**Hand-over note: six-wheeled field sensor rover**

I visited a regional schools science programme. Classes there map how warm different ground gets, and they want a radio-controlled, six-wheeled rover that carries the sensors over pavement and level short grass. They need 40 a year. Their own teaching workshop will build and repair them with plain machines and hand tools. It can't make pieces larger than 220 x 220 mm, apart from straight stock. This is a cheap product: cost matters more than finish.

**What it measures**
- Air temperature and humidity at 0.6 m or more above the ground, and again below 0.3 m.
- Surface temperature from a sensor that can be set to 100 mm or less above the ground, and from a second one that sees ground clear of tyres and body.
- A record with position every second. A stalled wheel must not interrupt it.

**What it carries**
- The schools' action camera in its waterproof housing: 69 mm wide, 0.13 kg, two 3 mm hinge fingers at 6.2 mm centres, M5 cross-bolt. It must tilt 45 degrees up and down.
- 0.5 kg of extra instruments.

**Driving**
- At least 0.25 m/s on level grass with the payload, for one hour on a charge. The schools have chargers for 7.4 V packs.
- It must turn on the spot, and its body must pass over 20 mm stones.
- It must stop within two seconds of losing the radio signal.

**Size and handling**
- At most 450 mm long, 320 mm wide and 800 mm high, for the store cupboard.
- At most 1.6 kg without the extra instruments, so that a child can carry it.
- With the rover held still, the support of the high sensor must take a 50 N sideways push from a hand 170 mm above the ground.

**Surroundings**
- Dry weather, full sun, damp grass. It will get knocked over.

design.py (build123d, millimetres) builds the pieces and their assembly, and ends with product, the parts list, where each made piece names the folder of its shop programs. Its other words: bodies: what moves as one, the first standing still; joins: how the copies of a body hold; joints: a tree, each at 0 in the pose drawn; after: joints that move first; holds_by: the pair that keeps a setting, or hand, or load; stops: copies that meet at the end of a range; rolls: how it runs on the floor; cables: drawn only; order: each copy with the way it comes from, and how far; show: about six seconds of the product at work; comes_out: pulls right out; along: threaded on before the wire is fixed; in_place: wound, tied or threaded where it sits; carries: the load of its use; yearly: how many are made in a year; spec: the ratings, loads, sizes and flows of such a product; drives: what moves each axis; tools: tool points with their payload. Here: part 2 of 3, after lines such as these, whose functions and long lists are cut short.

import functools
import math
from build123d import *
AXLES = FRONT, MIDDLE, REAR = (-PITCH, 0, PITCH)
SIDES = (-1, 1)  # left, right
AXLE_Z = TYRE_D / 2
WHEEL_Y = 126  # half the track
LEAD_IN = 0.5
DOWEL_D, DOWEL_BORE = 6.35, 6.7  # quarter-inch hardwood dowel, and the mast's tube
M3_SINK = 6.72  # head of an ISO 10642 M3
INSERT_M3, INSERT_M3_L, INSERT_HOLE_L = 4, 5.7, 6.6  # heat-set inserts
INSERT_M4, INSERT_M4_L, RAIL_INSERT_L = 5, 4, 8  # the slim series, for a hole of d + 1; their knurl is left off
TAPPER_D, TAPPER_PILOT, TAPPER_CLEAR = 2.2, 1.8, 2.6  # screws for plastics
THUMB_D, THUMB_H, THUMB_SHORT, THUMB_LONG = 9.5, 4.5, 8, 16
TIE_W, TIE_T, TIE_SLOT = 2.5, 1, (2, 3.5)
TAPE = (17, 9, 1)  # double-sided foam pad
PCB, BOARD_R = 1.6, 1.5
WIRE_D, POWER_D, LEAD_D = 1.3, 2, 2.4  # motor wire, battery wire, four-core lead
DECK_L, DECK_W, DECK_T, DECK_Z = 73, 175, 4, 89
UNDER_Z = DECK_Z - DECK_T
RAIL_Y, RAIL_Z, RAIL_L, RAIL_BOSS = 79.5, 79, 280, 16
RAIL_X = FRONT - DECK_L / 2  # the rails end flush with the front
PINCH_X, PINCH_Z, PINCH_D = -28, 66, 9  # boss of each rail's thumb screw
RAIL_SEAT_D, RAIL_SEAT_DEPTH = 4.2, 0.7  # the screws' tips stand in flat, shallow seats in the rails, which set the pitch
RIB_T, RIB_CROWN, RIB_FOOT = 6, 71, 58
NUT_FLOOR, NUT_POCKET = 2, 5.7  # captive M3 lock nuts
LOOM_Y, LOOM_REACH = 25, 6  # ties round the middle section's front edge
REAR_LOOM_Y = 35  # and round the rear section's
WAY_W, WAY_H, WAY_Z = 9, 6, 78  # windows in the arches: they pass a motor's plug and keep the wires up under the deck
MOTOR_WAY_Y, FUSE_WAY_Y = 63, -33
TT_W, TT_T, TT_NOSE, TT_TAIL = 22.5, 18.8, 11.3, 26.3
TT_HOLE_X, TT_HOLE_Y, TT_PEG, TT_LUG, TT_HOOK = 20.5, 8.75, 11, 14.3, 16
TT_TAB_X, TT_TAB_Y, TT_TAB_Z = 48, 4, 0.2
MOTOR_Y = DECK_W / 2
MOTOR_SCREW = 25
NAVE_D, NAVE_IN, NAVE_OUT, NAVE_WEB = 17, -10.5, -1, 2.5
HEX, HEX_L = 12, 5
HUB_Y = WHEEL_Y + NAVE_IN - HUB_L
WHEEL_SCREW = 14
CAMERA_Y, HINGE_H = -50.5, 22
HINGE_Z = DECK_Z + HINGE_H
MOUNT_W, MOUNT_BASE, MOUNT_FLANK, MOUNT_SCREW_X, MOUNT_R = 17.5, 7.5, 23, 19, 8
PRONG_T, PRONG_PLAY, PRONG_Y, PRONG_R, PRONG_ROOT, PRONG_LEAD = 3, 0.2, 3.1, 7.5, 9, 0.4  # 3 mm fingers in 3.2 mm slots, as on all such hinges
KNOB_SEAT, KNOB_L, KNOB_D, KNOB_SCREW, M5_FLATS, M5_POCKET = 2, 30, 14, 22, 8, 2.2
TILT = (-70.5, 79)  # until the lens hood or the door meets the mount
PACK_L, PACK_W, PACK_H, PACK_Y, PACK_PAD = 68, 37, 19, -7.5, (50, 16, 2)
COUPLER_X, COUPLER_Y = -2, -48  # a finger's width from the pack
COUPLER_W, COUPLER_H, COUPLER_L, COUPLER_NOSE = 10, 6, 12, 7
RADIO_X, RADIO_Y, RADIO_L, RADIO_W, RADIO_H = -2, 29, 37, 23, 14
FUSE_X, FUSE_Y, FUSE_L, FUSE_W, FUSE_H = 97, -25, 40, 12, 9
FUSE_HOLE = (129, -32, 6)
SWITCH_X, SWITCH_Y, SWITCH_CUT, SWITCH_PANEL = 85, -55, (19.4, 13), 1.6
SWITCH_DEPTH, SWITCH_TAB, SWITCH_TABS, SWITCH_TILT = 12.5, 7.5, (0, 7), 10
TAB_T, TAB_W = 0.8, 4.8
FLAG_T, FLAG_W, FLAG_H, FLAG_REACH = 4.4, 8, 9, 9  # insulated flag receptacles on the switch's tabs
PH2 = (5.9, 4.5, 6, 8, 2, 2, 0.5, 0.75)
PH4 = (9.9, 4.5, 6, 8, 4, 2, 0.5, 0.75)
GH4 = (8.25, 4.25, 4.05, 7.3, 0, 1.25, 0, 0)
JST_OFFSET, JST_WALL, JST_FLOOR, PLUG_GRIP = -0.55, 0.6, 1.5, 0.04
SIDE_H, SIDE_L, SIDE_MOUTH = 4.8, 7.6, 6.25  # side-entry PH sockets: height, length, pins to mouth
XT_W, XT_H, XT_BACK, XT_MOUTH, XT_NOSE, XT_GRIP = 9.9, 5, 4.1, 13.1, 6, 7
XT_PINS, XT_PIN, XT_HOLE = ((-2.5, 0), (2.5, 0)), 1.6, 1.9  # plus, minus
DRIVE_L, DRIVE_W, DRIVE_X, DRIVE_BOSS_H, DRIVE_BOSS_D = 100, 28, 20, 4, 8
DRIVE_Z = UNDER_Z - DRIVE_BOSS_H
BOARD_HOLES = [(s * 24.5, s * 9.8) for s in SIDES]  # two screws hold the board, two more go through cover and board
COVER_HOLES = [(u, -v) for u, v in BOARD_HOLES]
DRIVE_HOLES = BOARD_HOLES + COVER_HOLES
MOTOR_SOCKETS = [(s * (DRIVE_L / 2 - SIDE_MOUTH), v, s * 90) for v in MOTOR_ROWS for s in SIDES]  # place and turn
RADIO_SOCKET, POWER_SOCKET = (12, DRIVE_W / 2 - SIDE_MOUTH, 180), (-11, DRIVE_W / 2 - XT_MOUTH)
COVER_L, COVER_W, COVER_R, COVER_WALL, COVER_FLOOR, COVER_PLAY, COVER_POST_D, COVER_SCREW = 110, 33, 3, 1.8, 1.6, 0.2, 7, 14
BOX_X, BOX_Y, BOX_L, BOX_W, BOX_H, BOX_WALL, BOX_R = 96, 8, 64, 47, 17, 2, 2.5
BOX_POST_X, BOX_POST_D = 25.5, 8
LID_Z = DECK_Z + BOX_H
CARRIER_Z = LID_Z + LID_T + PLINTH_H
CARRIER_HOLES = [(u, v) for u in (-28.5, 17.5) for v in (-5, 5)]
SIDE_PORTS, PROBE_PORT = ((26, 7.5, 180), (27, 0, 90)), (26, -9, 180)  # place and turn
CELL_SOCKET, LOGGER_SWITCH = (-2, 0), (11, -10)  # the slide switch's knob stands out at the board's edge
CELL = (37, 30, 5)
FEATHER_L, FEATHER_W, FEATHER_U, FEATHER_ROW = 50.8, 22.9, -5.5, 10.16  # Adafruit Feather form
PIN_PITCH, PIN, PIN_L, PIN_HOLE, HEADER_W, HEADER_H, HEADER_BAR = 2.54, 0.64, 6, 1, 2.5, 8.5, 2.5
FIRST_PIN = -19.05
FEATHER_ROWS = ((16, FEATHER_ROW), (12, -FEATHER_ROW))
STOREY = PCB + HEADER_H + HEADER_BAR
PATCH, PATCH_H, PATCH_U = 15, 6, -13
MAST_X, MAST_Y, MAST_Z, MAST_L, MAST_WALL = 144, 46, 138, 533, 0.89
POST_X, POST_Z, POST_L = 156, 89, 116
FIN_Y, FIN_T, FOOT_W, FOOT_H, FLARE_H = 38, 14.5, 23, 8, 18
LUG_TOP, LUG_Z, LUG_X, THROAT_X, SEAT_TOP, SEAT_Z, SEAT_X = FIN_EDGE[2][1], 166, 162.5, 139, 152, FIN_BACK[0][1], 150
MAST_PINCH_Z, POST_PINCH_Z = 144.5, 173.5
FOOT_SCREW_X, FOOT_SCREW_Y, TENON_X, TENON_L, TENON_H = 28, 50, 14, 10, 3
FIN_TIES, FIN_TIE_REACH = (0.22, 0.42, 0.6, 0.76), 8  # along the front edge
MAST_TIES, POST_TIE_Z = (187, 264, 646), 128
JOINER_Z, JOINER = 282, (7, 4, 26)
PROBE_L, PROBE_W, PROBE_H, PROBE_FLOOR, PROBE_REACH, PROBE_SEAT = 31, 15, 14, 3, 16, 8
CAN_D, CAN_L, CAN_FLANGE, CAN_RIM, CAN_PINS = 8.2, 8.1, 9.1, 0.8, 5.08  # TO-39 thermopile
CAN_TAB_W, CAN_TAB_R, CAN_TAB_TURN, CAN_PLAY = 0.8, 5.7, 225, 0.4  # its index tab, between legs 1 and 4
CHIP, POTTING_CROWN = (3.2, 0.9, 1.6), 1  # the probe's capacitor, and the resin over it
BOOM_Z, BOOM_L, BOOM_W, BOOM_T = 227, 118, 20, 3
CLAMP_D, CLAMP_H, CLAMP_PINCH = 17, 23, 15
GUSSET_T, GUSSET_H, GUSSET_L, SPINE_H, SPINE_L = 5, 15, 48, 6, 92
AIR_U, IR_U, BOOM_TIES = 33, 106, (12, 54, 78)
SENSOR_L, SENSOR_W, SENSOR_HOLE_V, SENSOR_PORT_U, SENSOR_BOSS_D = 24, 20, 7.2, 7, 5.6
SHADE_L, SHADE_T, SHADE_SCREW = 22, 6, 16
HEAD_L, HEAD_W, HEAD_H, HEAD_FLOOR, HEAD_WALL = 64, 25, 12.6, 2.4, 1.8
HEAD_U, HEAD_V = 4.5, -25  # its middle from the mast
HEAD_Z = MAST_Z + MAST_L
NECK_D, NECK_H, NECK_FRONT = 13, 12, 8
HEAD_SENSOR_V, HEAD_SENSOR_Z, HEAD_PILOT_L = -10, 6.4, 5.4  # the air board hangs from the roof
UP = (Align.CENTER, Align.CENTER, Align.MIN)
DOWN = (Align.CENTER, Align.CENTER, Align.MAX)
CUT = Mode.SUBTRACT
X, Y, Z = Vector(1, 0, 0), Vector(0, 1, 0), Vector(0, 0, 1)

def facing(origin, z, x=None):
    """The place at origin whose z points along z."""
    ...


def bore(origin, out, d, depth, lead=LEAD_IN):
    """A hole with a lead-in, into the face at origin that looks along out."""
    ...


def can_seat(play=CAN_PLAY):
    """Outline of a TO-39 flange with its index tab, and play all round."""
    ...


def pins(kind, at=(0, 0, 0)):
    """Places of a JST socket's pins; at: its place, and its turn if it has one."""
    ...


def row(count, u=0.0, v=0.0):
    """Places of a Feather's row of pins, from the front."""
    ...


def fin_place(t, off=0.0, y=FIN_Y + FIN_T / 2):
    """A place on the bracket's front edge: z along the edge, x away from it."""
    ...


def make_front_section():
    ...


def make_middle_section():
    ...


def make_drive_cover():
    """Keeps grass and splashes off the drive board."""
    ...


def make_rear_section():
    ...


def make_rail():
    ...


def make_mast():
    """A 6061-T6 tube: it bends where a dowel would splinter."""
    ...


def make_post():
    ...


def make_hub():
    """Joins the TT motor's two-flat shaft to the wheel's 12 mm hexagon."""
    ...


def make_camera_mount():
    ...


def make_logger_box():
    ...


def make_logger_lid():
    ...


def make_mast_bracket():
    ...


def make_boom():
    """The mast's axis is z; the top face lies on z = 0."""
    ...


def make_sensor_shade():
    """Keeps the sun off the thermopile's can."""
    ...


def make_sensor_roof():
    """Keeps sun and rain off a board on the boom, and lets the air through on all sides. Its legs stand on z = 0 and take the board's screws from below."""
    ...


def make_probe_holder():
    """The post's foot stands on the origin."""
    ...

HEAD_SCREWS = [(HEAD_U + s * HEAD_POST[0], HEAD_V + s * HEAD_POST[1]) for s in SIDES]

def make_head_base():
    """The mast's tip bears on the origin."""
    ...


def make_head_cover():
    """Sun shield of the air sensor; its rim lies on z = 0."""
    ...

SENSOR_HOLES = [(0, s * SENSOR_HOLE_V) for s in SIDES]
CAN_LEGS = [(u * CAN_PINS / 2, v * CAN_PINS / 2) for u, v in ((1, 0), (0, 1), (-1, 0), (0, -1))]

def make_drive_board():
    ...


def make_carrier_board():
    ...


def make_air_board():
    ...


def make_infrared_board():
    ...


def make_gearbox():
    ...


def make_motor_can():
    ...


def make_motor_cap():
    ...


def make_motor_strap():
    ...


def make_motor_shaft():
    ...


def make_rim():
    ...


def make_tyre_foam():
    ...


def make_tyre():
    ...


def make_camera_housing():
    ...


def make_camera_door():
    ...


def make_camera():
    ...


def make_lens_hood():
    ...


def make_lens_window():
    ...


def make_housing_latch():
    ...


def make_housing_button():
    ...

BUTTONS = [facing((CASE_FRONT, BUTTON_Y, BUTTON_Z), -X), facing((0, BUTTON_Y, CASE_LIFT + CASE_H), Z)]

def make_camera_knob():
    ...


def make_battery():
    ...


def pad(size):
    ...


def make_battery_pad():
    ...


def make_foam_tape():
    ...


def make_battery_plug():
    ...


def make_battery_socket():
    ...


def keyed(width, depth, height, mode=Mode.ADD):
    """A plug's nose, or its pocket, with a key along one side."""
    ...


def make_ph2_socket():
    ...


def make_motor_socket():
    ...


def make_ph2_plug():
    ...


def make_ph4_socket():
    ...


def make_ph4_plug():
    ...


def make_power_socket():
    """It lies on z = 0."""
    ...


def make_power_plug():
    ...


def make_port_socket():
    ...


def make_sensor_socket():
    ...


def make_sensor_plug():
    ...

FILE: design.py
def make_receiver():
    with BuildPart() as part:
        Box(RADIO_L, RADIO_W, RADIO_H, align=UP)
        fillet(part.edges().filter_by(Axis.Z), 2)
        chamfer(part.edges().group_by(Axis.Z)[-1], 1)
        with Locations(facing((RADIO_L / 2, 0, RADIO_H / 2), -X)):
            keyed(10, 5, 7, CUT)
        with Locations(facing((-RADIO_L / 2, -RADIO_W / 2 + 3, 3), -X)):
            Cylinder(0.6, 12, align=UP)  # aerial
    return part.part


def make_receiver_plug():
    with BuildPart() as part:
        keyed(10 + PLUG_GRIP, 5, 14)
    return part.part


def make_fuse_holder():
    with BuildPart() as part:
        Box(FUSE_L - 12, FUSE_W, FUSE_H, align=UP)
        fillet(part.edges().filter_by(Axis.Z), 2)
        chamfer(part.edges().group_by(Axis.Z)[-1], 1)
        with Locations((0, 0, FUSE_H / 2)):
            Cylinder(3.5, FUSE_L, rotation=(0, 90, 0))
    return part.part


def make_switch_housing():
    length, width = SWITCH_CUT[0] - 0.2, SWITCH_CUT[1]
    with BuildPart() as part:
        Box(21, 15, 2, align=UP)
        fillet(part.edges().filter_by(Axis.Z), 1)
        chamfer(part.faces().sort_by(Axis.Z)[-1].edges(), 0.5)
        Box(length - 0.3, width - 0.3, SWITCH_DEPTH, align=DOWN)
        with BuildSketch(Plane.XZ):  # snap wedges
            end = length / 2 - 0.2
            Polygon((end, -0.8), (end + 0.75, -2.9), (end, -8), align=None)
            mirror(about=Plane.YZ)
        extrude(amount=2.9, both=True)
        with Locations((0, 0, -4.6)):
            Box(length - 2.3, width - 1.7, 21, align=UP, mode=CUT)
        with Locations(facing((0, 0, 1), Y)):
            Cylinder(0.65, width - 0.8, mode=CUT)
        with Locations(*[(x, 0, -SWITCH_DEPTH) for x in SWITCH_TABS]):
            Box(TAB_T, TAB_W, SWITCH_TAB, align=DOWN)
    return part.part


def make_flag_terminal():
    """Its mouth lies on z = 0; the wire leaves along y."""
    with BuildPart() as part:
        Box(FLAG_T, FLAG_W, FLAG_H, align=DOWN)
        with Locations(facing((0, -FLAG_W / 2, -FLAG_H), Y)):
            Cylinder(FLAG_T / 2 + 0.1, FLAG_W / 2 + FLAG_REACH, align=UP)
        Box(TAB_T - PLUG_GRIP, TAB_W, SWITCH_TAB, align=DOWN, mode=CUT)
    return part.part


def make_switch_rocker():
    """Its pivot is y."""
    r, top = SWITCH_CUT[0] / 2 - 1.4, 1.3
    rise = top + r * math.tan(math.radians(SWITCH_TILT))
    with BuildPart() as part:
        with BuildSketch(Plane.XZ):
            Circle(r)
            Polygon((0, top), (-r, rise), (-r, -2), (r, -2), (r, rise), align=None, mode=Mode.INTERSECT)
        extrude(amount=SWITCH_CUT[1] / 2 - 1, both=True)
        Cylinder(0.6, SWITCH_CUT[1] - 0.9, rotation=(90, 0, 0))
    return part.part


def make_logger_cell():
    with BuildPart() as part:
        Box(*CELL, align=UP)
        fillet(part.edges().filter_by(Axis.X), 1.5)
    return part.part


def female_row(count, v, z):
    """A strip of 2.54 mm sockets standing on z."""
    with Locations((FIRST_PIN + (count - 1) * PIN_PITCH / 2, v, z)):
        Box(count * PIN_PITCH, HEADER_W, HEADER_H, align=UP)
    with Locations(*[(u, v, z + HEADER_H) for u, _ in row(count)]):
        Box(PIN, PIN, PIN_L + 0.5, align=DOWN, mode=CUT)


def header(count):
    with BuildPart() as part:
        female_row(count, 0, 0)
        with Locations(*row(count)):
            Box(0.6, 0.25, 3, align=DOWN)
    return part.part


def make_long_header():
    return header(FEATHER_ROWS[0][0])


def make_short_header():
    return header(FEATHER_ROWS[1][0])


def feather():
    """A Feather board on z = 0 with its pins below."""
    with BuildPart() as part:
        with BuildSketch():
            RectangleRounded(FEATHER_L, FEATHER_W, 2.5)
            with GridLocations(45.7, 17.8, 2, 2):
                Circle(1.25, mode=CUT)
        extrude(amount=PCB)
        for count, v in FEATHER_ROWS:
            with Locations((FIRST_PIN + (count - 1) * PIN_PITCH / 2, v, 0)):
                Box(count * PIN_PITCH, HEADER_W, HEADER_BAR, align=DOWN)
            with Locations(*row(count, 0, v)):
                Box(PIN, PIN, HEADER_BAR + PIN_L, align=DOWN)
    return part.part


def make_controller():
    with BuildPart() as part:
        add(feather())
        for count, v in FEATHER_ROWS:
            female_row(count, v, PCB)
        for u, v, size in ((-17.5, 0, (15, 14.5, 2)), (0, 0, (7, 7, 1)), (23, 0, (5.5, 7.5, 2.7)), (14.5, -7.5, (8, 7, 5.5))):  # card, chip, USB, cell socket
            with Locations((u, v, PCB)):
                Box(*size, align=UP)
    return part.part


def make_gps_board():
    with BuildPart() as part:
        add(feather())
        with Locations((10, 0, PCB)):
            Cylinder(7, 3, align=UP)  # clock cell in its holder
    return part.part


def make_gps_antenna():
    with BuildPart() as part:
        Box(PATCH, PATCH, PATCH_H, align=UP)
        chamfer(part.edges().filter_by(Axis.Z), 1)
        with Locations((0, 0, PATCH_H)):
            Cylinder(1, 0.5, align=UP)
    return part.part


def make_thermopile():
    """Its flange lies under z = 0 and it looks down."""
    flange = can_seat(0)
    with BuildPart() as part:
        extrude(flange, amount=-CAN_RIM)
        Cylinder(CAN_D / 2, CAN_L, align=DOWN)
        bore((0, 0, -CAN_L), -Z, 3.5, 1.5)
        with Locations(*CAN_LEGS):
            Cylinder(0.225, 2.6, align=UP)
    return part.part


CHIP_PLACE = Location((CAN_PINS / 4, -CAN_PINS / 4, 0.6), (0, 0, 45))  # from leg 3, the supply, to leg 4, ground


def make_probe_capacitor():
    return pad(CHIP)


def make_probe_potting():
    """Fills the probe's bore round the sensor's legs, the capacitor and the lead, and stands proud so that water runs off. It lies on the flange, z = 0."""
    depth, r = PROBE_H - PROBE_SEAT - CAN_RIM, (CAN_FLANGE + CAN_PLAY) / 2
    seat, sensor, chip = can_seat(), make_thermopile(), make_probe_capacitor()
    with BuildPart() as part:
        extrude(seat, amount=depth)
        with Locations((0, 0, depth)):
            Cone(r, r + LEAD_IN, LEAD_IN, align=DOWN)
            Cone(r + LEAD_IN, LEAD_D, POTTING_CROWN, align=UP)
        Cylinder(LEAD_D / 2, depth + POTTING_CROWN, align=UP, mode=CUT)
        add([sensor, CHIP_PLACE * chip], mode=CUT)
    return part.part


def make_lead_coupling():
    with BuildPart() as part:
        Box(*JOINER, align=UP)
        chamfer(part.edges().filter_by(Axis.Z), 0.5)
        with Locations((0, JOINER[1] / 2, JOINER[2] / 2)):
            Box(3, 2, 9)  # latch
    return part.part


# Bought: ties and fasteners

def tie(boxes, rounds, head):
    """A tie drawn round boxes (x, y, width, depth) and rounds (x, y, d); head: where its head stands out along y."""
    corners = [(x + a * w / 2, y + b * d / 2) for x, y, w, d in boxes for a in (-1, 1) for b in (-1, 1)]
    corners += [(x + d / 2 / math.cos(math.pi / 12) * math.cos(a), y + d / 2 / math.cos(math.pi / 12) * math.sin(a))
                for x, y, d in rounds for a in (math.pi * (k + 0.5) / 6 for k in range(12))]
    loop = []
    for run in (sorted(corners), sorted(corners, reverse=True)):  # the strap pulls taut over what stands out
        side = []
        for p in run:
            while len(side) > 1 and (side[-1][0] - side[-2][0]) * (p[1] - side[-2][1]) - (side[-1][1] - side[-2][1]) * (p[0] - side[-2][0]) < 1e-6:
                side.pop()
            side.append(p)
        loop += side[:-1]
    with BuildPart() as part:
        with BuildSketch():
            inner = Polygon(*loop, align=None)
            offset(amount=TIE_T)
            add(inner, mode=CUT)
        extrude(amount=TIE_W / 2, both=True)
        with Locations((head[0], head[1] + math.copysign(2, head[1]), 0)):
            Box(4.5, 3.6, 4.5)
    return part.part


LEAD_SEAT = (DOWEL_D + LEAD_D) / 2 + 0.2  # a lead's axis from the mast's or post's
FIN_LEADS = (LEAD_D / 2 + 0.3, LEAD_D / 2 + 0.2)  # off the edge, and to each side
LOOM_H = 4


def make_fin_tie():
    return tie([(-FIN_TIE_REACH / 2, 0, FIN_TIE_REACH, FIN_T)], [(FIN_LEADS[0], s * FIN_LEADS[1], LEAD_D + 0.4) for s in SIDES], (-FIN_TIE_REACH / 2, -FIN_T / 2))


def make_dowel_tie():
    return tie([], [(0, 0, DOWEL_D), (LEAD_SEAT, 0, LEAD_D + 0.4)], (0, -DOWEL_D / 2))


def make_boom_tie():
    return tie([(-BOOM_T / 2, 0, BOOM_T, BOOM_W), (-SPINE_H / 2, 0, SPINE_H, GUSSET_T)], [(LEAD_D / 2 + 0.3, 0, LEAD_D + 0.4)], (-BOOM_T / 2, -BOOM_W / 2))


def make_loom_tie():
    return tie([(LOOM_REACH / 2, -(DECK_T + LOOM_H) / 2, LOOM_REACH, DECK_T + LOOM_H)], [], (LOOM_REACH / 2, -DECK_T - LOOM_H))


def pan_screw(d, length, head_d, head_h, point=0.4, flange=0):
    with BuildPart() as part:
        Cylinder(head_d / 2, head_h, align=UP)
        fillet(part.edges().group_by(Axis.Z)[-1], head_h / 2)
        if flange:
            Cylinder(flange / 2, 0.6, align=UP)
        Cylinder(d / 2, length, align=DOWN)
        chamfer(part.edges().group_by(Axis.Z)[0], point)
        with Locations((0, 0, head_h)):  # cross recess
            Box(head_d / 2, d / 5, head_h / 2, align=DOWN, mode=CUT)
            Box(d / 5, head_d / 2, head_h / 2, align=DOWN, mode=CUT)
    return part.part


def sunk_screw(length):
    with BuildPart() as part:
        Cone(1.5, M3_SINK / 2, M3_SINK / 2 - 1.5, align=DOWN)
        Cylinder(1.5, length, align=DOWN)
        chamfer(part.edges().group_by(Axis.Z)[0], 0.3)
        with BuildSketch():
            RegularPolygon(1, 6, major_radius=False)
        extrude(amount=-1.3, mode=CUT)
    return part.part


def thumb_screw(length):
    with BuildPart() as part:
        with BuildSketch():
            Circle(THUMB_D / 2)
            with PolarLocations(THUMB_D / 2 + 0.15, 12):
                Circle(0.55, mode=CUT)
        extrude(amount=THUMB_H)
        Cylinder(2, length, align=DOWN)
        chamfer(part.edges().group_by(Axis.Z)[0], 0.4)
    return part.part


def nut(d, flats, height):
    with BuildPart() as part:
        with BuildSketch():
            RegularPolygon(flats / 2, 6, major_radius=False)
            Circle(d / 2, mode=CUT)
        extrude(amount=height)
    return part.part


def insert(d, outside, length):
    with BuildPart() as part:
        Cylinder(outside / 2, length, align=DOWN)
        Cylinder(d / 2, length, align=DOWN, mode=CUT)
    return part.part


def make_motor_screw():
    return pan_screw(3, MOTOR_SCREW, 5.6, 2.4)


def make_board_screw():
    return pan_screw(3, 6, 5.6, 2.4)


def make_short_tapper():
    return pan_screw(TAPPER_D, 6.5, 4.2, 1.8, 0.8)


def make_long_tapper():
    return pan_screw(TAPPER_D, 9.5, 4.2, 1.8, 0.8)


def make_shade_screw():
    return pan_screw(TAPPER_D, SHADE_SCREW, 4.2, 1.8, 0.8)


def make_wheel_screw():
    return pan_screw(TAPPER_D, WHEEL_SCREW, 4.2, 1.8, 0.8, 7)


def make_deck_screw():
    return sunk_screw(8)


def make_cover_screw():
    return sunk_screw(COVER_SCREW)


def make_box_screw():
    return sunk_screw(25)


def make_rail_thumb_screw():
    return thumb_screw(THUMB_LONG)


def make_thumb_screw():
    return thumb_screw(THUMB_SHORT)


def make_motor_nut():
    return nut(3, 5.5, 4)


def make_camera_nut():
    return nut(5, M5_FLATS, 4.7)


def make_m3_insert():
    return insert(3, INSERT_M3, INSERT_M3_L)


def make_m4_insert():
    return insert(4, INSERT_M4, INSERT_M4_L)


def make_rail_insert():
    return insert(4, INSERT_M4, RAIL_INSERT_L)


# Places

def on_board(place, at):
    """A part's place on a board's top face; at: u, v and its turn."""
    return place * Location((*at[:2], PCB), (0, 0, at[2]))


PH_LYING = facing((0, PH2[2] - SIDE_MOUTH, SIDE_H / 2 - JST_OFFSET), -Y)
GH_LYING = facing((0, 0, GH4[1] / 2), -Y)
CORNERS = [(x, s) for x in AXLES for s in SIDES]
MOTORS = [facing((x, s * MOTOR_Y, AXLE_Z), Y * s, -Z) for x, s in CORNERS]
WHEELS = [facing((x, s * WHEEL_Y, AXLE_Z), Y * s, -Z) for x, s in CORNERS]
BOLTS = [(x + dx, s) for x, s in CORNERS for dx in (-TT_HOLE_Y, TT_HOLE_Y)]
HINGE = Pos(FRONT, CAMERA_Y, HINGE_Z)
CAMERA = HINGE * Pos(0, -PRONG_PLAY / 2, 0)  # its fingers lie against the nut's side of their slots; the knob bends the prongs shut on them
DRIVE = facing((DRIVE_X, 0, DRIVE_Z), -Z, Y)
CARRIER = Pos(BOX_X, BOX_Y, CARRIER_Z)
BOOM = Pos(MAST_X, MAST_Y, BOOM_Z)
HEAD = Pos(MAST_X, MAST_Y, HEAD_Z)
PROBE = Pos(POST_X, MAST_Y, POST_Z)
COUPLER = Pos(COUPLER_X, COUPLER_Y, DECK_Z + TAPE[2])
RADIO = Pos(RADIO_X, RADIO_Y, DECK_Z + TAPE[2])
AIR_BOARDS = [BOOM * Pos(AIR_U, 0, 0), HEAD * facing((HEAD_U, HEAD_V + HEAD_SENSOR_V, HEAD_FLOOR + HEAD_SENSOR_Z), -Z, -Y)]
IR_BOARD = BOOM * Pos(IR_U, 0, 0)
PH2_PLACES = [on_board(DRIVE, at) * PH_LYING for at in MOTOR_SOCKETS] + [CARRIER * facing((*CELL_SOCKET, 0), -Z)]
PH4_PLACE, POWER_PLACE = on_board(DRIVE, RADIO_SOCKET) * PH_LYING, DRIVE * Pos(*POWER_SOCKET, PCB)
PORT_PLACES = [on_board(CARRIER, at) * GH_LYING for at in SIDE_PORTS] + [on_board(CARRIER, PROBE_PORT)]  # boom, mast head, probe
SENSOR_PORTS = [on_board(place, (end * SENSOR_PORT_U, 0, end * 90)) * GH_LYING
                for place, end in ((AIR_BOARDS[0], -1), (AIR_BOARDS[0], 1), (IR_BOARD, -1), (AIR_BOARDS[1], -1), (AIR_BOARDS[1], 1))]
FLAGS = [Pos(SWITCH_X + x, SWITCH_Y, DECK_Z - SWITCH_DEPTH) for x in SWITCH_TABS]
TAPES = [(RADIO_X, RADIO_Y), (COUPLER_X + (COUPLER_L + COUPLER_NOSE) / 2, COUPLER_Y), (FUSE_X, FUSE_Y)]  # the second lies wholly under the battery's socket
PROBE_CAN = PROBE * Pos(0, PROBE_REACH, PROBE_SEAT + CAN_RIM - PROBE_FLOOR)
DECK_SCREWS = [(FRONT + end * MOUNT_SCREW_X, CAMERA_Y) for end in (-1, 1)] + [(REAR + end * FOOT_SCREW_X, FOOT_SCREW_Y) for end in (-1, 1)]
BOX_SCREWS = [(BOX_X + end * BOX_POST_X, BOX_Y) for end in (-1, 1)]
# Thumb screws at the mast: the mast's or post's axis, the way out, and how far out the insert's mouth lies
PINCHES = [(Vector(MAST_X, MAST_Y, MAST_PINCH_Z), -Y, MAST_Y - FIN_Y), (Vector(POST_X, MAST_Y, POST_PINCH_Z), -Y, MAST_Y - FIN_Y),
           (Vector(MAST_X, MAST_Y, BOOM_Z - CLAMP_PINCH), -X, CLAMP_D / 2), (Vector(MAST_X, MAST_Y, HEAD_Z - NECK_H / 2), -X, NECK_FRONT)]
MAST_TIE_PLACES = [Pos(MAST_X, MAST_Y, z) * Rot(0, 0, turn) * Rot(flip, 0, 0) for z, turn, flip in zip(MAST_TIES, (180, 90, 120), (0, 180, 0))]
POST_TIE = Location((POST_X, MAST_Y, POST_TIE_Z), (0, 0, 60))
JOINER_PLACE = Pos(MAST_X, MAST_Y + (DOWEL_D + JOINER[1]) / 2, JOINER_Z)

if __name__ == "__main__":
    rail, hub, rim, foam, tyre = make_rail(), make_hub(), make_rim(), make_tyre_foam(), make_tyre()
    gearbox, can, cap, strap, shaft = make_gearbox(), make_motor_can(), make_motor_cap(), make_motor_strap(), make_motor_shaft()
    motor_screw, motor_nut, wheel_screw, board_screw = make_motor_screw(), make_motor_nut(), make_wheel_screw(), make_board_screw()
    deck_screw, box_screw, short_tapper, long_tapper = make_deck_screw(), make_box_screw(), make_short_tapper(), make_long_tapper()
    m3_insert, m4_insert, rail_insert, rail_thumb, thumb = make_m3_insert(), make_m4_insert(), make_rail_insert(), make_rail_thumb_screw(), make_thumb_screw()
    ph2_socket, ph2_plug, port_socket, sensor_socket, sensor_plug = make_ph2_socket(), make_ph2_plug(), make_port_socket(), make_sensor_socket(), make_sensor_plug()
    air_board, thermopile, button, tape = make_air_board(), make_thermopile(), make_housing_button(), make_foam_tape()
    fin_tie, dowel_tie, boom_tie, loom_tie = make_fin_tie(), make_dowel_tie(), make_boom_tie(), make_loom_tie()
    motor_socket, cover_screw, shade_screw, flag, roof = make_motor_socket(), make_cover_screw(), make_shade_screw(), make_flag_terminal(), make_sensor_roof()
    stack = CARRIER * Pos(FEATHER_U, 0, 0)
    assembly = Compound(children=[
        Pos(MIDDLE, 0, 0) * make_middle_section(),  # Middle section-1
        Pos(FRONT, 0, 0) * make_front_section(),  # Front section-1
        Pos(REAR, 0, 0) * make_rear_section(),  # Rear section-1
        *[facing((RAIL_X, s * RAIL_Y, RAIL_Z), X, -Z) * rail for s in SIDES],  # Rail
        *[facing((x + PINCH_X, s * RAIL_Y, RAIL_Z - DOWEL_D / 2 + RAIL_SEAT_DEPTH - THUMB_LONG), -Z) * rail_thumb for x, s in CORNERS],  # Rail thumb screw
        *[facing((x + PINCH_X, s * RAIL_Y, PINCH_Z), -Z) * rail_insert for x, s in CORNERS],  # Rail insert
        *[place * gearbox for place in MOTORS],  # Gearbox
        *[place * can for place in MOTORS],  # Motor
        *[place * cap for place in MOTORS],  # Motor end cap
        *[place * strap for place in MOTORS],  # Motor strap
        *[place * shaft for place in MOTORS],  # Motor shaft
        *[facing((x, s * (MOTOR_Y + TT_T), AXLE_Z + TT_HOLE_X), Y * s) * motor_screw for x, s in BOLTS],  # Motor screw
        *[facing((x, s * (MOTOR_Y - NUT_FLOOR), AXLE_Z + TT_HOLE_X), Y * -s) * motor_nut for x, s in BOLTS],  # Motor nut
        *[place * Pos(0, 0, HUB_Y - MOTOR_Y) * hub for place in MOTORS],  # Hub
        *[place * rim for place in WHEELS],  # Rim
        *[place * foam for place in WHEELS],  # Tyre foam
        *[facing((x, s * WHEEL_Y, AXLE_Z), Y, -Z) * tyre for x, s in CORNERS],  # Tyre
        *[place * Pos(0, 0, NAVE_IN + HEX_L + NAVE_WEB) * wheel_screw for place in WHEELS],  # Wheel screw
        Pos(FRONT, CAMERA_Y, DECK_Z) * make_camera_mount(),  # Camera mount-1
        CAMERA * make_camera_housing(),  # Camera housing-1
        CAMERA * make_camera_door(),  # Camera door-1
        CAMERA * make_camera(),  # Camera-1
        CAMERA * make_lens_hood(),  # Lens hood-1
        CAMERA * make_lens_window(),  # Lens window-1
        CAMERA * make_housing_latch(),  # Housing latch-1
        *[CAMERA * place * button for place in BUTTONS],  # Housing button
        HINGE * facing((0, MOUNT_W / 2 + KNOB_SEAT, 0), Y) * make_camera_knob(),  # Camera knob-1
        HINGE * facing((0, M5_POCKET - MOUNT_W / 2, 0), -Y) * make_camera_nut(),  # Camera nut-1
        *[facing((x, y, UNDER_Z), -Z) * deck_screw for x, y in DECK_SCREWS],  # Deck screw
        *[facing((x, y, UNDER_Z), -Z) * box_screw for x, y in BOX_SCREWS],  # Box screw
        *[facing((x, y, DECK_Z), -Z) * m3_insert for x, y in DECK_SCREWS],  # M3 insert
        *[facing((x, y, LID_Z), -Z) * m3_insert for x, y in BOX_SCREWS],  # M3 insert
        *[DRIVE * Pos(u, v, 0) * m3_insert for u, v in DRIVE_HOLES],  # M3 insert
        DRIVE * make_drive_board(),  # Drive board-1
        *[DRIVE * Pos(u, v, PCB) * board_screw for u, v in BOARD_HOLES],  # Board screw
        Pos(DRIVE_X, 0, RIB_CROWN) * make_drive_cover(),  # Drive cover-1
        *[DRIVE * Pos(u, v, DRIVE_Z - RIB_CROWN) * cover_screw for u, v in COVER_HOLES],  # Cover screw
        *[place * motor_socket for place in PH2_PLACES[:-1]],  # Motor socket
        PH2_PLACES[-1] * ph2_socket,  # Two-pin socket-1
        *[place * ph2_plug for place in PH2_PLACES],  # Two-pin plug
        PH4_PLACE * make_ph4_socket(),  # Radio socket-1
        PH4_PLACE * make_ph4_plug(),  # Radio plug-1
        POWER_PLACE * make_power_socket(),  # Power socket-1
        POWER_PLACE * make_power_plug(),  # Power plug-1
        Pos(0, PACK_Y, DECK_Z) * make_battery_pad(),  # Battery pad-1
        Pos(0, PACK_Y, DECK_Z + PACK_PAD[2]) * make_battery(),  # Battery-1
        COUPLER * make_battery_plug(),  # Battery plug-1
        COUPLER * make_battery_socket(),  # Battery socket-1
        RADIO * make_receiver(),  # Receiver-1
        RADIO * facing((RADIO_L / 2 + 7, 0, RADIO_H / 2), -X) * make_receiver_plug(),  # Receiver plug-1
        Pos(FUSE_X, FUSE_Y, DECK_Z + TAPE[2]) * make_fuse_holder(),  # Fuse holder-1
        *[Pos(x, y, DECK_Z) * tape for x, y in TAPES],  # Foam tape
        Pos(BOX_X, BOX_Y, DECK_Z + BOX_WALL) * tape,  # Foam tape-4
        Pos(SWITCH_X, SWITCH_Y, DECK_Z) * make_switch_housing(),  # Switch-1
        Location((SWITCH_X, SWITCH_Y, DECK_Z + 1), (0, -SWITCH_TILT, 0)) * make_switch_rocker(),  # Switch rocker-1
        *[place * flag for place in FLAGS],  # Flag terminal
        Pos(BOX_X, BOX_Y, DECK_Z) * make_logger_box(),  # Logger box-1
        Pos(BOX_X, BOX_Y, DECK_Z + BOX_WALL + TAPE[2]) * make_logger_cell(),  # Logger cell-1
        Pos(BOX_X, BOX_Y, LID_Z) * make_logger_lid(),  # Logger lid-1
        CARRIER * make_carrier_board(),  # Carrier board-1
        stack * Pos(0, FEATHER_ROW, PCB) * make_long_header(),  # Long header-1
        stack * Pos(0, -FEATHER_ROW, PCB) * make_short_header(),  # Short header-1
        stack * Pos(0, 0, STOREY) * make_controller(),  # Controller-1
        stack * Pos(0, 0, 2 * STOREY) * make_gps_board(),  # GPS board-1
        stack * Pos(PATCH_U, 0, 2 * STOREY + PCB) * make_gps_antenna(),  # GPS antenna-1
        PORT_PLACES[2] * port_socket,  # Port socket-1
        *[place * sensor_socket for place in SENSOR_PORTS + PORT_PLACES[:2]],  # Sensor socket
        *[place * sensor_plug for place in PORT_PLACES + SENSOR_PORTS[:4]],  # Sensor plug
        make_mast_bracket(),  # Mast bracket-1
        Pos(MAST_X, MAST_Y, MAST_Z) * make_mast(),  # Mast-1
        *[facing(at + out * reach, out) * m4_insert for at, out, reach in PINCHES],  # M4 insert
        *[facing(at + out * (DOWEL_D / 2 + THUMB_SHORT), out) * thumb for at, out, _ in PINCHES],  # Thumb screw
        PROBE * make_post(),  # Post-1
        PROBE * make_probe_holder(),  # Probe holder-1
        BOOM * make_boom(),  # Boom-1
        IR_BOARD * make_infrared_board(),  # Infrared board-1
        IR_BOARD * Pos(0, 0, -BOOM_T) * make_sensor_shade(),  # Sensor shade-1
        *[place * thermopile for place in (IR_BOARD, PROBE_CAN)],  # Infrared sensor
        PROBE_CAN * CHIP_PLACE * make_probe_capacitor(),  # Probe capacitor-1
        PROBE_CAN * make_probe_potting(),  # Probe potting-1
        *[place * Pos(0, 0, PCB) * roof for place in (AIR_BOARDS[0], IR_BOARD)],  # Sensor roof
        *[place * air_board for place in AIR_BOARDS],  # Air board
        HEAD * make_head_base(),  # Head base-1
        HEAD * Pos(0, 0, HEAD_FLOOR) * make_head_cover(),  # Head cover-1
        *[CARRIER * Pos(u, v, PCB) * short_tapper for u, v in CARRIER_HOLES],  # Short screw
        *[AIR_BOARDS[1] * Pos(u, v, PCB) * short_tapper for u, v in SENSOR_HOLES],  # Short screw
        *[IR_BOARD * facing((u, v, -BOOM_T - SHADE_T), -Z) * shade_screw for u, v in SENSOR_HOLES],  # Shade screw
        *[AIR_BOARDS[0] * facing((u, v, -BOOM_T), -Z) * long_tapper for u, v in SENSOR_HOLES],  # Long screw
        *[HEAD * facing((u, v, 0), -Z) * long_tapper for u, v in HEAD_SCREWS],  # Long screw
        *[fin_place(t).location * fin_tie for t in FIN_TIES],  # Bracket tie
        *[BOOM * facing((u, 0, 0), X, Z) * boom_tie for u in BOOM_TIES],  # Boom tie
        *[facing((x - DECK_L / 2, s * y, DECK_Z), -Y) * loom_tie for x, y in ((MIDDLE, LOOM_Y), (REAR, REAR_LOOM_Y)) for s in SIDES],  # Loom tie
        MAST_TIE_PLACES[0] * dowel_tie,  # Green tie-1
        MAST_TIE_PLACES[1] * dowel_tie,  # Purple tie-1
        MAST_TIE_PLACES[2] * dowel_tie,  # Pink tie-1
        POST_TIE * dowel_tie,  # Red tie-1
        JOINER_PLACE * make_lead_coupling(),  # Lead coupling-1
    ])


def each(name, numbers):
    return [f"{name}-{n}" for n in numbers]


def spot(place, x=0.0, y=0.0, z=0.0):
    return list((place * Pos(x, y, z)).position)


def put(copies, way=None, travel=20):
    step = {"put": [copies] if isinstance(copies, str) else copies}
    return {**step, "from": list(way), "travel": travel} if way else step


def printed(name, colour):
    return {name: {"folder": name.lower().replace(" ", "_"), "material": "PETG", "finish": f"{colour} plastic"}}


def bought(what, material, finish, grams, **more):
    return {"bought": what, "material": material, "finish": finish, "grams": grams, **more}


def male(d, pitch, length):
    return [{"male": True, "d": d, "pitch": pitch, "from": [0, 0, 0], "to": [0, 0, -length]}]


def wire(d, colour, *points):
    """points: (x, y, z), or (body, (x, y, z)), or (body, (x, y, z), direction)."""
    rows = [p if isinstance(p[0], str) else ("frame", p) for p in points]
    return {"d": d, "finish": f"{colour} rubber", "through": [[body, *[[round(v, 2) for v in vector] for vector in rest]] for body, *rest in rows]}


def motor_wire(k, pole):
    """From a motor's tab over the deck, down a gap between the sections, through a tie and close under the deck to its plug at the drive board's end.
    Red joins the same tab of every motor to pin 1; the controller reverses one side."""
    x, s = CORNERS[k]
    tab, plug = spot(MOTORS[k], -TT_TAB_X, pole * TT_TAB_Y, TT_TAB_Z), spot(PH2_PLACES[k], -pole * PH2[5] / 2, JST_OFFSET, PH2[3])
    turn = 1 if x == FRONT else -1
    e, lie = math.copysign(0.75, turn * (tab[0] - x)), DECK_Z + WIRE_D / 2 + 0.3
    edge = x + turn * DECK_L / 2
    top = [(x + turn * (3 + 2 * e), 77, lie + 1), (x + turn * 16, 70 + e, lie + 0.3), (edge - turn * 3, 67 + e, lie + 0.5)]
    loom = max(x, MIDDLE) + LOOM_REACH / 2 - DECK_L / 2 + e
    level = UNDER_Z - (2.9 if x == FRONT else 1.2)
    if x == REAR:
        under = [(edge - 6, 63 + e, 87.5), (59 + e, 54, 82), (loom, 43, level - 0.3), (loom, REAR_LOOM_Y + 2, level), (loom, REAR_LOOM_Y - 2, level),
                 (60, 27 - e, 83.5), (52 - e, 33, 83), (45 - e, 52, 80.5), (plug[0] + 6.5, 62 - e, WAY_Z + e)]
    else:
        way = MOTOR_WAY_Y + (-2 if x == FRONT else 2) + e
        drop = [(edge + 8, 63 + e, 87), (-45 + e, 52, 81)] if x == FRONT else [(edge - 6, 62 + e, 87.5), (-41 + e, 52, 82)]
        under = [*drop, (loom, 38, level - 0.5), (loom, LOOM_Y + 3, level), (loom, LOOM_Y - 3, level), (-26, 15 + e, level - 1), (-18 - e, 22, level - 2), (-13 - e, 45, level - 3),
                 (-8.5, way - 3, WAY_Z), (0, way, WAY_Z), (plug[0] - 5, way - 0.5, WAY_Z - 0.5 + e)]
    points = [(px, s * py, pz) for px, py, pz in top + under]
    notch = (plug[0], s * COVER_L / 2, plug[2])
    return wire(WIRE_D, "red" if pole > 0 else "black", ("frame", tab, (0, -s, 0)), *points, notch, ("frame", plug, (0, -s, 0)))


def up_bracket(side):
    """The sensor leads' way under the bracket's ties."""
    return [tuple(fin_place(t, FIN_LEADS[0], FIN_Y + FIN_T / 2 + side * FIN_LEADS[1]).origin) for t in FIN_TIES]


def port(k, way):
    return "frame", spot(PORT_PLACES[k], z=GH4[3]), way


def on_boom(u, v=0.0, z=LEAD_D / 2 + 0.3):
    return "boom", spot(BOOM, u, v, z)


def sensor_port(k, body, way):
    return body, spot(SENSOR_PORTS[k], z=GH4[3]), way


def tied(place, body="frame", way=1):
    return body, spot(place, LEAD_SEAT), (0, 0, way)


WHEEL_NAMES = [f"{axle} {side} wheel" for axle in ("front", "middle", "rear") for side in ("left", "right")]
SECTIONS = ["Front section-1", "Middle section-1", "Rear section-1"]
TT = "yellow right-angle gear motor (TT type), 120 to 1, 6 V, 80 rpm, 0.17 N m and 1 A at stall, both tabs on one side"

BUGGY = "1/10 buggy wheel 88 x 35, 12 mm hexagon, tyre glued on"
ACTION = "action camera with its own cell and card, in waterproof housing"
GPS = "GPS receiver wing, Feather form, 3.3 V 30 mA, with patch antenna"
ROCKER = "snap-in rocker switch, unmarked, 21 x 15, on-off, 10 A 250 V"
ZIP = "nylon tie 2.5 wide, 80 N, drawn tight and cut"
MOTOR_PARTS = ("Gearbox", "Motor", "Motor end cap", "Motor strap", "Motor shaft")
CAMERA_PARTS = ["Camera housing-1", "Camera door-1", "Camera-1", "Lens hood-1", "Lens window-1", "Housing latch-1", *each("Housing button", (1, 2))]
BOOM_PARTS = ["Boom-1", "M4 insert-3", "Air board-1", "Infrared board-1", "Infrared sensor-1", "Sensor shade-1", *each("Sensor socket", (1, 2, 3)),
              *each("Sensor plug", (4, 5, 6)), *each("Sensor roof", (1, 2)), *each("Shade screw", (1, 2)), *each("Long screw", (1, 2)), *each("Boom tie", (1, 2, 3))]
POST_TOP = POST_Z + POST_L
BOOM_RANGE = [POST_TOP - (BOOM_Z - GUSSET_H), MAST_TIES[1] - 2.25 - BOOM_Z]
PROBE_RANGE = [BOOM_RANGE[0], POST_TOP - SEAT_Z]  # downward, until it is clear of the bracket
THUMB_TURNS = [0, round(360 * THUMB_SHORT / 0.7)]
FUSE_Z = DECK_Z + TAPE[2] + FUSE_H / 2
FLAG_ENDS = [spot(place, 0, FLAG_REACH, -FLAG_H) for place in FLAGS]
POWER_PINS = [spot(POWER_PLACE, u, XT_MOUTH + XT_GRIP, XT_H / 2) for u, _ in XT_PINS]


def motors_on(k):
    """Steps that put inserts, nuts, motors and screws on section k."""
    steps = [put(SECTIONS[k]), put(each("Rail insert", (2 * k + 1, 2 * k + 2)), -Z, 10)]
    for n, s in zip((2 * k + 1, 2 * k + 2), SIDES):
        steps += [put(each("Motor nut", (2 * n - 1, 2 * n)), Y * -s, 8), put([f"{part}-{n}" for part in MOTOR_PARTS], Y * s), put(each("Motor screw", (2 * n - 1, 2 * n)), Y * s, 30)]
    return steps


product = {
    "name": "Six-wheeled field sensor rover",
    "yearly": 40,
    "pieces": {
        **printed("Front section", "white"), **printed("Middle section", "white"), **printed("Rear section", "white"),
        **printed("Mast bracket", "white"), **printed("Head base", "white"), **printed("Head cover", "white"), **printed("Sensor roof", "white"), **printed("Drive cover", "white"),
        **printed("Hub", "#f07c10"), **printed("Camera mount", "#f58a10"), **printed("Boom", "#f58a10"), **printed("Sensor shade", "black"),
        **printed("Logger box", "#c01cb0"), **printed("Logger lid", "#c01cb0"), **printed("Probe holder", "#b81878"),
        **{name: {"folder": name.lower(), "material": "maple", "finish": "maple"} for name in ("Rail", "Post")},
        "Mast": {"folder": "mast", "material": "aluminium", "finish": "aluminium"},
        **{name: {"folder": name.lower().replace(" ", "_"), "material": "FR4", "finish": f"{mask} plastic"}
           for name, mask in (("Drive board", "green"), ("Carrier board", "black"), ("Air board", "black"), ("Infrared board", "black"))},
        "Gearbox": bought(TT, "abs", "#e0b010 plastic", 11),
        "Motor": bought(TT, "zinc steel", "zinc steel", 15.5),
        "Motor end cap": bought(TT, "nylon", "black plastic", 1.5),
        "Motor strap": bought(TT, "pc", "clear", 0.4, flexible=True),
        "Motor shaft": bought(TT, "nylon", "white plastic", 0.8),
        "Rim": bought(BUGGY, "nylon", "#7ccf14 plastic", 11),
        "Tyre foam": bought(BUGGY, "foam", "dark grey foam", 2),
        "Tyre": bought(BUGGY, "rubber", "black rubber", 36),
        "Camera housing": bought(ACTION, "pc", "clear", 25),
        "Camera door": bought(ACTION, "pc", "clear", 15),
        "Camera": bought(ACTION, "abs", "black plastic", 72),
        "Lens hood": bought(ACTION, "pc", "black plastic", 10),
        "Lens window": bought(ACTION, "glass", "clear", 2.5),
        "Housing latch": bought(ACTION, "pc", "black plastic", 5),
        "Housing button": bought(ACTION, "stainless steel", "blackened steel", 2),
        "Camera knob": bought("action camera thumb screw M5 x 22, long knob", "steel", "black plastic", 8, threads=male(5, 0.8, KNOB_SCREW)),
        "Camera nut": {"bought": "ISO4032 M5"},
        "Battery": bought("lithium-ion battery pack 2S 18650, 7.4 V 2.6 Ah 10 A, with protection board and thermistor, sleeved", "cells in pvc", "#1f5fd0 plastic", 98),
        "Battery pad": bought("self-adhesive hook-and-loop pad 50 x 16", "nylon", "black fabric", 1),
        "Battery plug": bought("two-pole battery plug, mini Tamiya form, 10 A", "nylon", "white plastic", 1.5),
        "Battery socket": bought("two-pole battery socket, mini Tamiya form, 10 A", "nylon", "white plastic", 1.5),
        "Receiver": bought("radio receiver 2.4 GHz, 3 channels, 5 V 30 mA, fail-safe", "abs", "black plastic", 9),
        "Receiver plug": bought("keyed receiver plug, 4 poles, 2.54 mm", "nylon", "black plastic", 0.6),
        "Fuse holder": bought("in-line fuse holder with 7.5 A mini blade fuse, 32 V", "pvc", "black plastic", 7),
        "Foam tape": bought("double-sided foam tape 17 x 9 x 1", "foam", "dark grey foam", 0.1),
        "Switch": bought(ROCKER, "pa66", "black plastic", 3),
        "Switch rocker": bought(ROCKER, "pa66", "black plastic", 1),
        "Flag terminal": bought("flag receptacle 4.8 x 0.8, fully insulated, crimped, 15 A", "tinned brass in nylon", "red plastic", 0.7),
        "Logger cell": bought("rechargeable lithium pouch cell 503035, 3.7 V, 0.5 Ah, 5 x 30 x 37, with protection board and thermistor", "cell in aluminium foil", "aluminium", 10),
        "Controller": bought("microcontroller module, Feather form, with microSD slot, cell charger and stacking headers, 3.7 V 30 mA", "FR4", "black plastic", 9),
        "GPS board": bought(GPS, "FR4", "black plastic", 6),
        "GPS antenna": bought(GPS, "ceramic", "#d9bfa4 plastic", 5),
        "Long header": bought("pin header, female 1x16, 2.54 mm pitch, 8.5 mm high", "pbt", "black plastic", 0.7),
        "Short header": bought("pin header, female 1x12, 2.54 mm pitch, 8.5 mm high", "pbt", "black plastic", 0.5),
        "Infrared sensor": bought("infrared thermometer MLX90614 BCC, TO-39, 35 deg, 3.3 V 2 mA", "steel", "nickel", 1.5),
        "Probe capacitor": bought("ceramic capacitor 100 nF 25 V, 1206", "ceramic", "#b08850 plastic", 0.02),
        "Probe potting": bought("epoxy potting resin, poured", "epoxy resin", "black plastic", 0.5),
        "Motor socket": bought("JST S2B-PH-K socket, side entry, 2 A", "nylon", "white plastic", 0.2),
        "Two-pin socket": bought("JST B2B-PH-K socket, 2 A", "nylon", "white plastic", 0.15),
        "Two-pin plug": bought("JST PHR-2 plug, 2 A", "nylon", "white plastic", 0.15),
        "Radio socket": bought("JST S4B-PH-K socket, side entry, 2 A", "nylon", "white plastic", 0.3),
        "Radio plug": bought("JST PHR-4 plug, 2 A", "nylon", "white plastic", 0.3),
        "Power socket": bought("XT30PW-M socket, side entry, 15 A", "nylon", "yellow plastic", 1.1),
        "Power plug": bought("XT30U-F plug, 15 A", "nylon", "yellow plastic", 0.9),
        "Port socket": bought("JST BM04B-GHS socket, top entry, 1 A", "nylon", "white plastic", 0.2),
        "Sensor socket": bought("JST SM04B-GHS socket, side entry, 1 A", "nylon", "white plastic", 0.2),
        "Sensor plug": bought("JST GHR-04V plug, 1 A", "nylon", "white plastic", 0.15),
        "Lead coupling": bought("in-line connector pair, 4 poles, latched, 1 A", "nylon", "black plastic", 1.2),
        **{f"{name} tie": bought(ZIP, "pa66", f"{colour} plastic", 0.2, flexible=True)
           for name, colour in (("Bracket", "black"), ("Boom", "black"), ("Loom", "black"), ("Green", "#28b080"), ("Purple", "#40289a"), ("Pink", "#d050a8"), ("Red", "#b03020"))},
        "Rail thumb screw": bought("nylon thumb screw M4 x 16, head 9.5", "nylon", "white plastic", 0.6, threads=male(4, 0.7, THUMB_LONG)),
        "Thumb screw": bought("nylon thumb screw M4 x 8, head 9.5", "nylon", "white plastic", 0.5, threads=male(4, 0.7, THUMB_SHORT)),
        "Wheel screw": bought("flanged pan-head screw for plastics 2.2 x 14, cross recess", "steel", "blackened steel", 0.6, threads=male(TAPPER_D, -1, WHEEL_SCREW)),
        "Motor screw": {"bought": "ISO7045 M3x25"},
        "Motor nut": {"bought": "ISO10511 M3"},
        # The M3 screws that go into inserts have a nylon locking patch
        "Board screw": {"bought": "ISO7045 M3x6"},
        "Deck screw": {"bought": "ISO10642 M3x8"},
        "Cover screw": {"bought": "ISO10642 M3x14"},
        "Box screw": {"bought": "ISO10642 M3x25"},
        "Short screw": {"bought": "TAPPING 2.2x6.5"},
        "Long screw": {"bought": "TAPPING 2.2x9.5"},
        "Shade screw": {"bought": "TAPPING 2.2x16"},
        "M3 insert": {"bought": "INSERT M3x5.7"},
        "Rail insert": {"bought": "INSERT M4x8"},
        "M4 insert": {"bought": "INSERT M4x4"},
    },
    "bodies": {
        "frame": SECTIONS,
        **{name: [f"{part}-{n}" for part in ("Motor shaft", "Hub", "Rim", "Tyre foam", "Tyre", "Wheel screw")] for n, name in enumerate(WHEEL_NAMES, 1)},
        "camera": CAMERA_PARTS,
        "camera knob": ["Camera knob-1"],
        "boom": BOOM_PARTS,
        "boom screw": ["Thumb screw-3"],
        "probe": ["Post-1", "Probe holder-1", "Infrared sensor-2", "Probe capacitor-1", "Probe potting-1", "Red tie-1"],
        "probe screw": ["Thumb screw-2"],
        "rocker": ["Switch rocker-1"],
    },
    "joins": [
        # The knurled inserts are melted in, not pressed cold
        *[[f"Rail insert-{n}", host, "press"] for n, host in enumerate([s for s in SECTIONS for _ in SIDES], 1)],
        *[[f"M4 insert-{n}", host, "press"] for n, host in enumerate(["Mast bracket-1", "Mast bracket-1", "Boom-1", "Head base-1"], 1)],
        *[[f"M3 insert-{n}", host, "press"] for n, host in enumerate(["Camera mount-1"] * 2 + ["Mast bracket-1"] * 2 + ["Logger lid-1"] * 2 + ["Middle section-1"] * 4, 1)],
        *[[copy, "Drive board-1", "solder"] for copy in (*each("Motor socket", range(1, 7)), "Radio socket-1", "Power socket-1")],
        *[[copy, "Carrier board-1", "solder"] for copy in ("Two-pin socket-1", "Long header-1", "Short header-1", "Port socket-1", *each("Sensor socket", (6, 7)))],
        *[[f"Sensor socket-{n}", host, "solder"] for n, host in enumerate(("Air board-1", "Air board-1", "Infrared board-1", "Air board-2", "Air board-2"), 1)],
        ["Infrared sensor-1", "Infrared board-1", "solder"], ["Probe capacitor-1", "Infrared sensor-2", "solder"],
        *[[f"Hub-{n}", f"{part}-{n}", "press"] for n in range(1, 7) for part in ("Motor shaft", "Rim")],
        # Plugs and stacked boards are held by their contact springs and latches, and pull off by hand
        *[[f"Two-pin plug-{n}", host, "press"] for n, host in enumerate([*each("Motor socket", range(1, 7)), "Two-pin socket-1"], 1)],
        *[[copy, "Switch-1", "press"] for copy in each("Flag terminal", (1, 2))],
        *[[f"Sensor plug-{n}", host, "press"] for n, host in enumerate([*each("Sensor socket", (6, 7)), "Port socket-1", *each("Sensor socket", (1, 2, 3, 4))], 1)],
        ["Radio plug-1", "Radio socket-1", "press"], ["Power plug-1", "Power socket-1", "press"],
        ["Receiver plug-1", "Receiver-1", "press"], ["Battery plug-1", "Battery socket-1", "press"],
        ["Controller-1", "Long header-1", "press"], ["Controller-1", "Short header-1", "press"], ["GPS board-1", "Controller-1", "press"],
        *[[f"Foam tape-{n}", copy, "glue"] for n, pair in enumerate((("Middle section-1", "Receiver-1"), ("Middle section-1", "Battery socket-1"),
                                                                    ("Rear section-1", "Fuse holder-1"), ("Logger box-1", "Logger cell-1")), 1) for copy in pair],
        # Each half of the hook-and-loop pad is stuck on, and the halves part to free the battery
        ["Battery pad-1", "Middle section-1", "glue"], ["Battery pad-1", "Battery-1", "glue"],
        ["Switch-1", "Rear section-1", "snap"], ["Camera nut-1", "Camera mount-1", "glue"],
        ["Probe holder-1", "Post-1", "glue"], ["Infrared sensor-2", "Probe holder-1", "glue"], ["Probe potting-1", "Probe holder-1", "glue"],
        *[[copy, "Mast bracket-1", "tie"] for copy in each("Bracket tie", range(1, 5))],
        *[[copy, "Boom-1", "tie"] for copy in each("Boom tie", (1, 2, 3))],
        *[[f"Loom tie-{n}", host, "tie"] for n, host in enumerate([s for s in SECTIONS[1:] for _ in SIDES], 1)],
        *[[f"{colour} tie-1", "Mast-1", "tie"] for colour in ("Green", "Purple", "Pink")],
        ["Red tie-1", "Post-1", "tie"],
    ],
    "joints": [
        *[{"name": name, "type": "hinge", "on": "frame", "moves": name, "at": [x, s * WHEEL_Y, AXLE_Z], "axis": [0, -1, 0]} for name, (x, s) in zip(WHEEL_NAMES, CORNERS)],
        {"name": "camera knob", "type": "screw", "on": "frame", "moves": "camera knob", "at": spot(HINGE), "axis": [0, 1, 0], "pitch": 0.8, "range": [0, 360 * KNOB_SCREW / 0.8], "comes_out": True},
        {"name": "camera tilt", "type": "hinge", "on": "frame", "moves": "camera", "at": spot(HINGE), "axis": [0, 1, 0], "range": list(TILT),
         "after": {"camera knob": 180}, "holds_by": ["Camera housing-1", "Camera mount-1"]},
        # While their screws are loose, the boom can also be swung about the mast, and the probe about its post's axis
        {"name": "boom height", "type": "slide", "on": "frame", "moves": "boom", "at": spot(BOOM), "axis": [0, 0, 1], "range": BOOM_RANGE,
         "after": {"boom screw": 180}, "holds_by": ["Thumb screw-3", "Mast-1"]},
        {"name": "boom screw", "type": "screw", "on": "boom", "moves": "boom screw", "at": list(PINCHES[2][0]), "axis": [-1, 0, 0], "pitch": 0.7, "range": THUMB_TURNS, "comes_out": True},
        # The screw holds the post over the first 30 mm downward; the rest of the range only takes it out
        {"name": "probe height", "type": "slide", "on": "frame", "moves": "probe", "at": [POST_X, MAST_Y, POST_PINCH_Z], "axis": [0, 0, -1], "range": PROBE_RANGE,
         "after": {"probe screw": 180}, "holds_by": ["Thumb screw-2", "Post-1"], "comes_out": True},
        {"name": "probe screw", "type": "screw", "on": "frame", "moves": "probe screw", "at": list(PINCHES[1][0]), "axis": [0, -1, 0], "pitch": 0.7, "range": THUMB_TURNS, "comes_out": True},
        # The rocker is held at either end by the switch's own toggle spring
        {"name": "switch", "type": "hinge", "on": "frame", "moves": "rocker", "at": [SWITCH_X, SWITCH_Y, DECK_Z + 1], "axis": [0, 1, 0], "range": [0, 2 * SWITCH_TILT],
         "holds_by": ["Switch rocker-1", "Switch-1"]},
    ],
    "stops": [
        {"joint": "camera tilt", "at": TILT[0], "between": ["Lens hood-1", "Camera mount-1"]},
        {"joint": "camera tilt", "at": TILT[1], "between": ["Camera door-1", "Camera mount-1"]},
        {"joint": "boom height", "at": BOOM_RANGE[0], "between": ["Boom-1", "Post-1"]},
        {"joint": "boom height", "at": BOOM_RANGE[1], "between": ["Boom-1", "Purple tie-1"]},
        {"joint": "probe height", "at": PROBE_RANGE[0], "between": ["Post-1", "Boom-1"]},
    ],
    "rolls": {"along": [-1, 0, 0], "wheels": [[name, f"Tyre-{n}"] for n, name in enumerate(WHEEL_NAMES, 1)]},
    # 0.17 N m at stall and a quarter of it for good; 80 rpm gives 0.37 m/s. With the payload, level grass takes 0.027 N m a wheel;
    # a turn on the spot takes 0.03 to 0.06 N m (0.3 to 0.5 A) for its few seconds
    "drives": [{"joint": name, "by": [f"Gearbox-{n}", f"Motor shaft-{n}"], "rated": 0.042, "peak": 0.17, "speed": 480} for n, name in enumerate(WHEEL_NAMES, 1)],
    "tools": [{"on": "Front section-1", "at": [FRONT, 30, DECK_Z], "payload_kg": 0.5}],  # instruments go on the free deck beside the camera
    "carries": [{"on": SECTIONS, "newtons": 5}],
    "spec": {"grams": 1400, "volts": 7.4, "run_hours": 1,
             "loads": [{"on": "Mast bracket-1", "newtons": 50, "way": [0, 1, 0], "at": [THROAT_X, FIN_Y, LUG_Z]}]},  # a hand's push while the rover is held
    # Drive rail, 7.4 V (8.4 V full), 1.4 A running; with all six stalled 5 A, and 8 A in the pulses: battery, its plug, 7.5 A fuse, rocker switch, power plug, drive board. The switch cuts all drives.
    #   Each motor, 1.4 A at most on a full pack: from an H-bridge and a shunt of its own on the drive board, by a 2 A plug and a red and a black wire.
    #   The controller sets the duty by the battery's measured voltage, so that the motors see 6 V at most, and brakes before it reverses.
    #   It reads the shunts in every pulse, and stops a side when one of its motors has taken over 0.7 A for two seconds, or over 2 A once.
    # Radio rail, 5 V, 50 mA: regulator on the drive board; the receiver's lead takes it up and brings two pulse channels back. At neutral and without pulses the bridges short the motors, which brakes.
    # Logger rail, 3.7 V, 70 mA: logger cell, two-pin plug, slide switch on the carrier board, then controller and GPS board through the headers.
    # Sensor rail, 3.3 V, 10 mA: regulator on the carrier board. Port 1: boom lead to the air board and on to the infrared board (second two-wire bus).
    #   Port 2: mast lead through its coupling to the air board in the head. Port 3: probe lead to the lower infrared sensor (both on the first bus).
    # The logger's cell is charged through the controller's USB socket, with its switch on; the sensor leads stay plugged in.
    # The probe's lead and capacitor are soldered to its sensor's legs on the bench, then potted; the red tie takes the lead's pull.
    # The boom's lead has a loop for the boom's whole height; the first boom tie takes its pull ahead of the plug.
    # Duty limit, stall cut-off, fail-safe and logging are the firmware's work, which is left out
    # The camera has its own cell. There are no friction brakes, encoders or fans.
    "cables": [
        *[motor_wire(k, pole) for k in range(len(CORNERS)) for pole in (1, -1)],
        *[wire(POWER_D, colour, ("frame", (-PACK_L / 2, PACK_Y - 5 + e, 101 + e), (-1, 0, 0)), (-45 - e, -25, 99 + e), (-36 - e, COUPLER_Y + 4 - e, 95), ("frame", spot(COUPLER, -COUPLER_L, -e, COUPLER_H / 2), (1, 0, 0)))
          for colour, e in (("red", 2), ("black", -2))],
        wire(POWER_D, "red", ("frame", spot(COUPLER, COUPLER_L + COUPLER_NOSE, -2, COUPLER_H / 2), (1, 0, 0)), (36, -46, 97), (56, -29, 99), ("frame", (FUSE_X - FUSE_L / 2, FUSE_Y, FUSE_Z), (1, 0, 0))),
        wire(POWER_D, "red", ("frame", (FUSE_X + FUSE_L / 2, FUSE_Y, FUSE_Z), (1, 0, 0)), (125.5, -28, 93), ("frame", (*FUSE_HOLE[:2], UNDER_Z + 1), (0, -0.2, -1)), (121, -33, 76.5),
             ("frame", (REAR, FUSE_WAY_Y, WAY_Z - 1), (-1, 0, -0.2)), (92.5, -37, 72), ("frame", FLAG_ENDS[1], (0, -1, 0))),
        wire(POWER_D, "red", ("frame", FLAG_ENDS[0], (0, 1, 0)), (82, -35, 70.5), (70, -22, 74), (55, -14.5, 75.5), ("frame", POWER_PINS[0], (-1, 0, 0))),
        wire(POWER_D, "black", ("frame", spot(COUPLER, COUPLER_L + COUPLER_NOSE, 2, COUPLER_H / 2), (1, 0, 0)), (36, -39, 92.5), (51, -27, 89), (56, -16, 82), (50, -9, 77.5), ("frame", POWER_PINS[1], (-1, 0, 0))),
        wire(LEAD_D, "#d8601c", ("frame", spot(RADIO, RADIO_L / 2 + 7, 0, RADIO_H / 2), (1, 0, 0)), (43, 25, 97), (54, 17, 88), (48, 12.5, 78),
             ("frame", spot(PH4_PLACE, 0, JST_OFFSET, PH4[3]), (-1, 0, 0))),
        *[wire(1, colour, ("frame", (BOX_X + CELL[0] / 2, BOX_Y + 9 - e, 94.5), (1, 0, 0)), (BOX_X + 23, BOX_Y + 10 - e, 98), (BOX_X + 15, BOX_Y + 8 - e, 101), (BOX_X + 4, BOX_Y + 2 - e, 101),
               ("frame", spot(PH2_PLACES[-1], e, JST_OFFSET, PH2[3]), (0, 0, 1))) for colour, (e, _) in zip(("red", "black"), pins(PH2))],  # red to pin 1
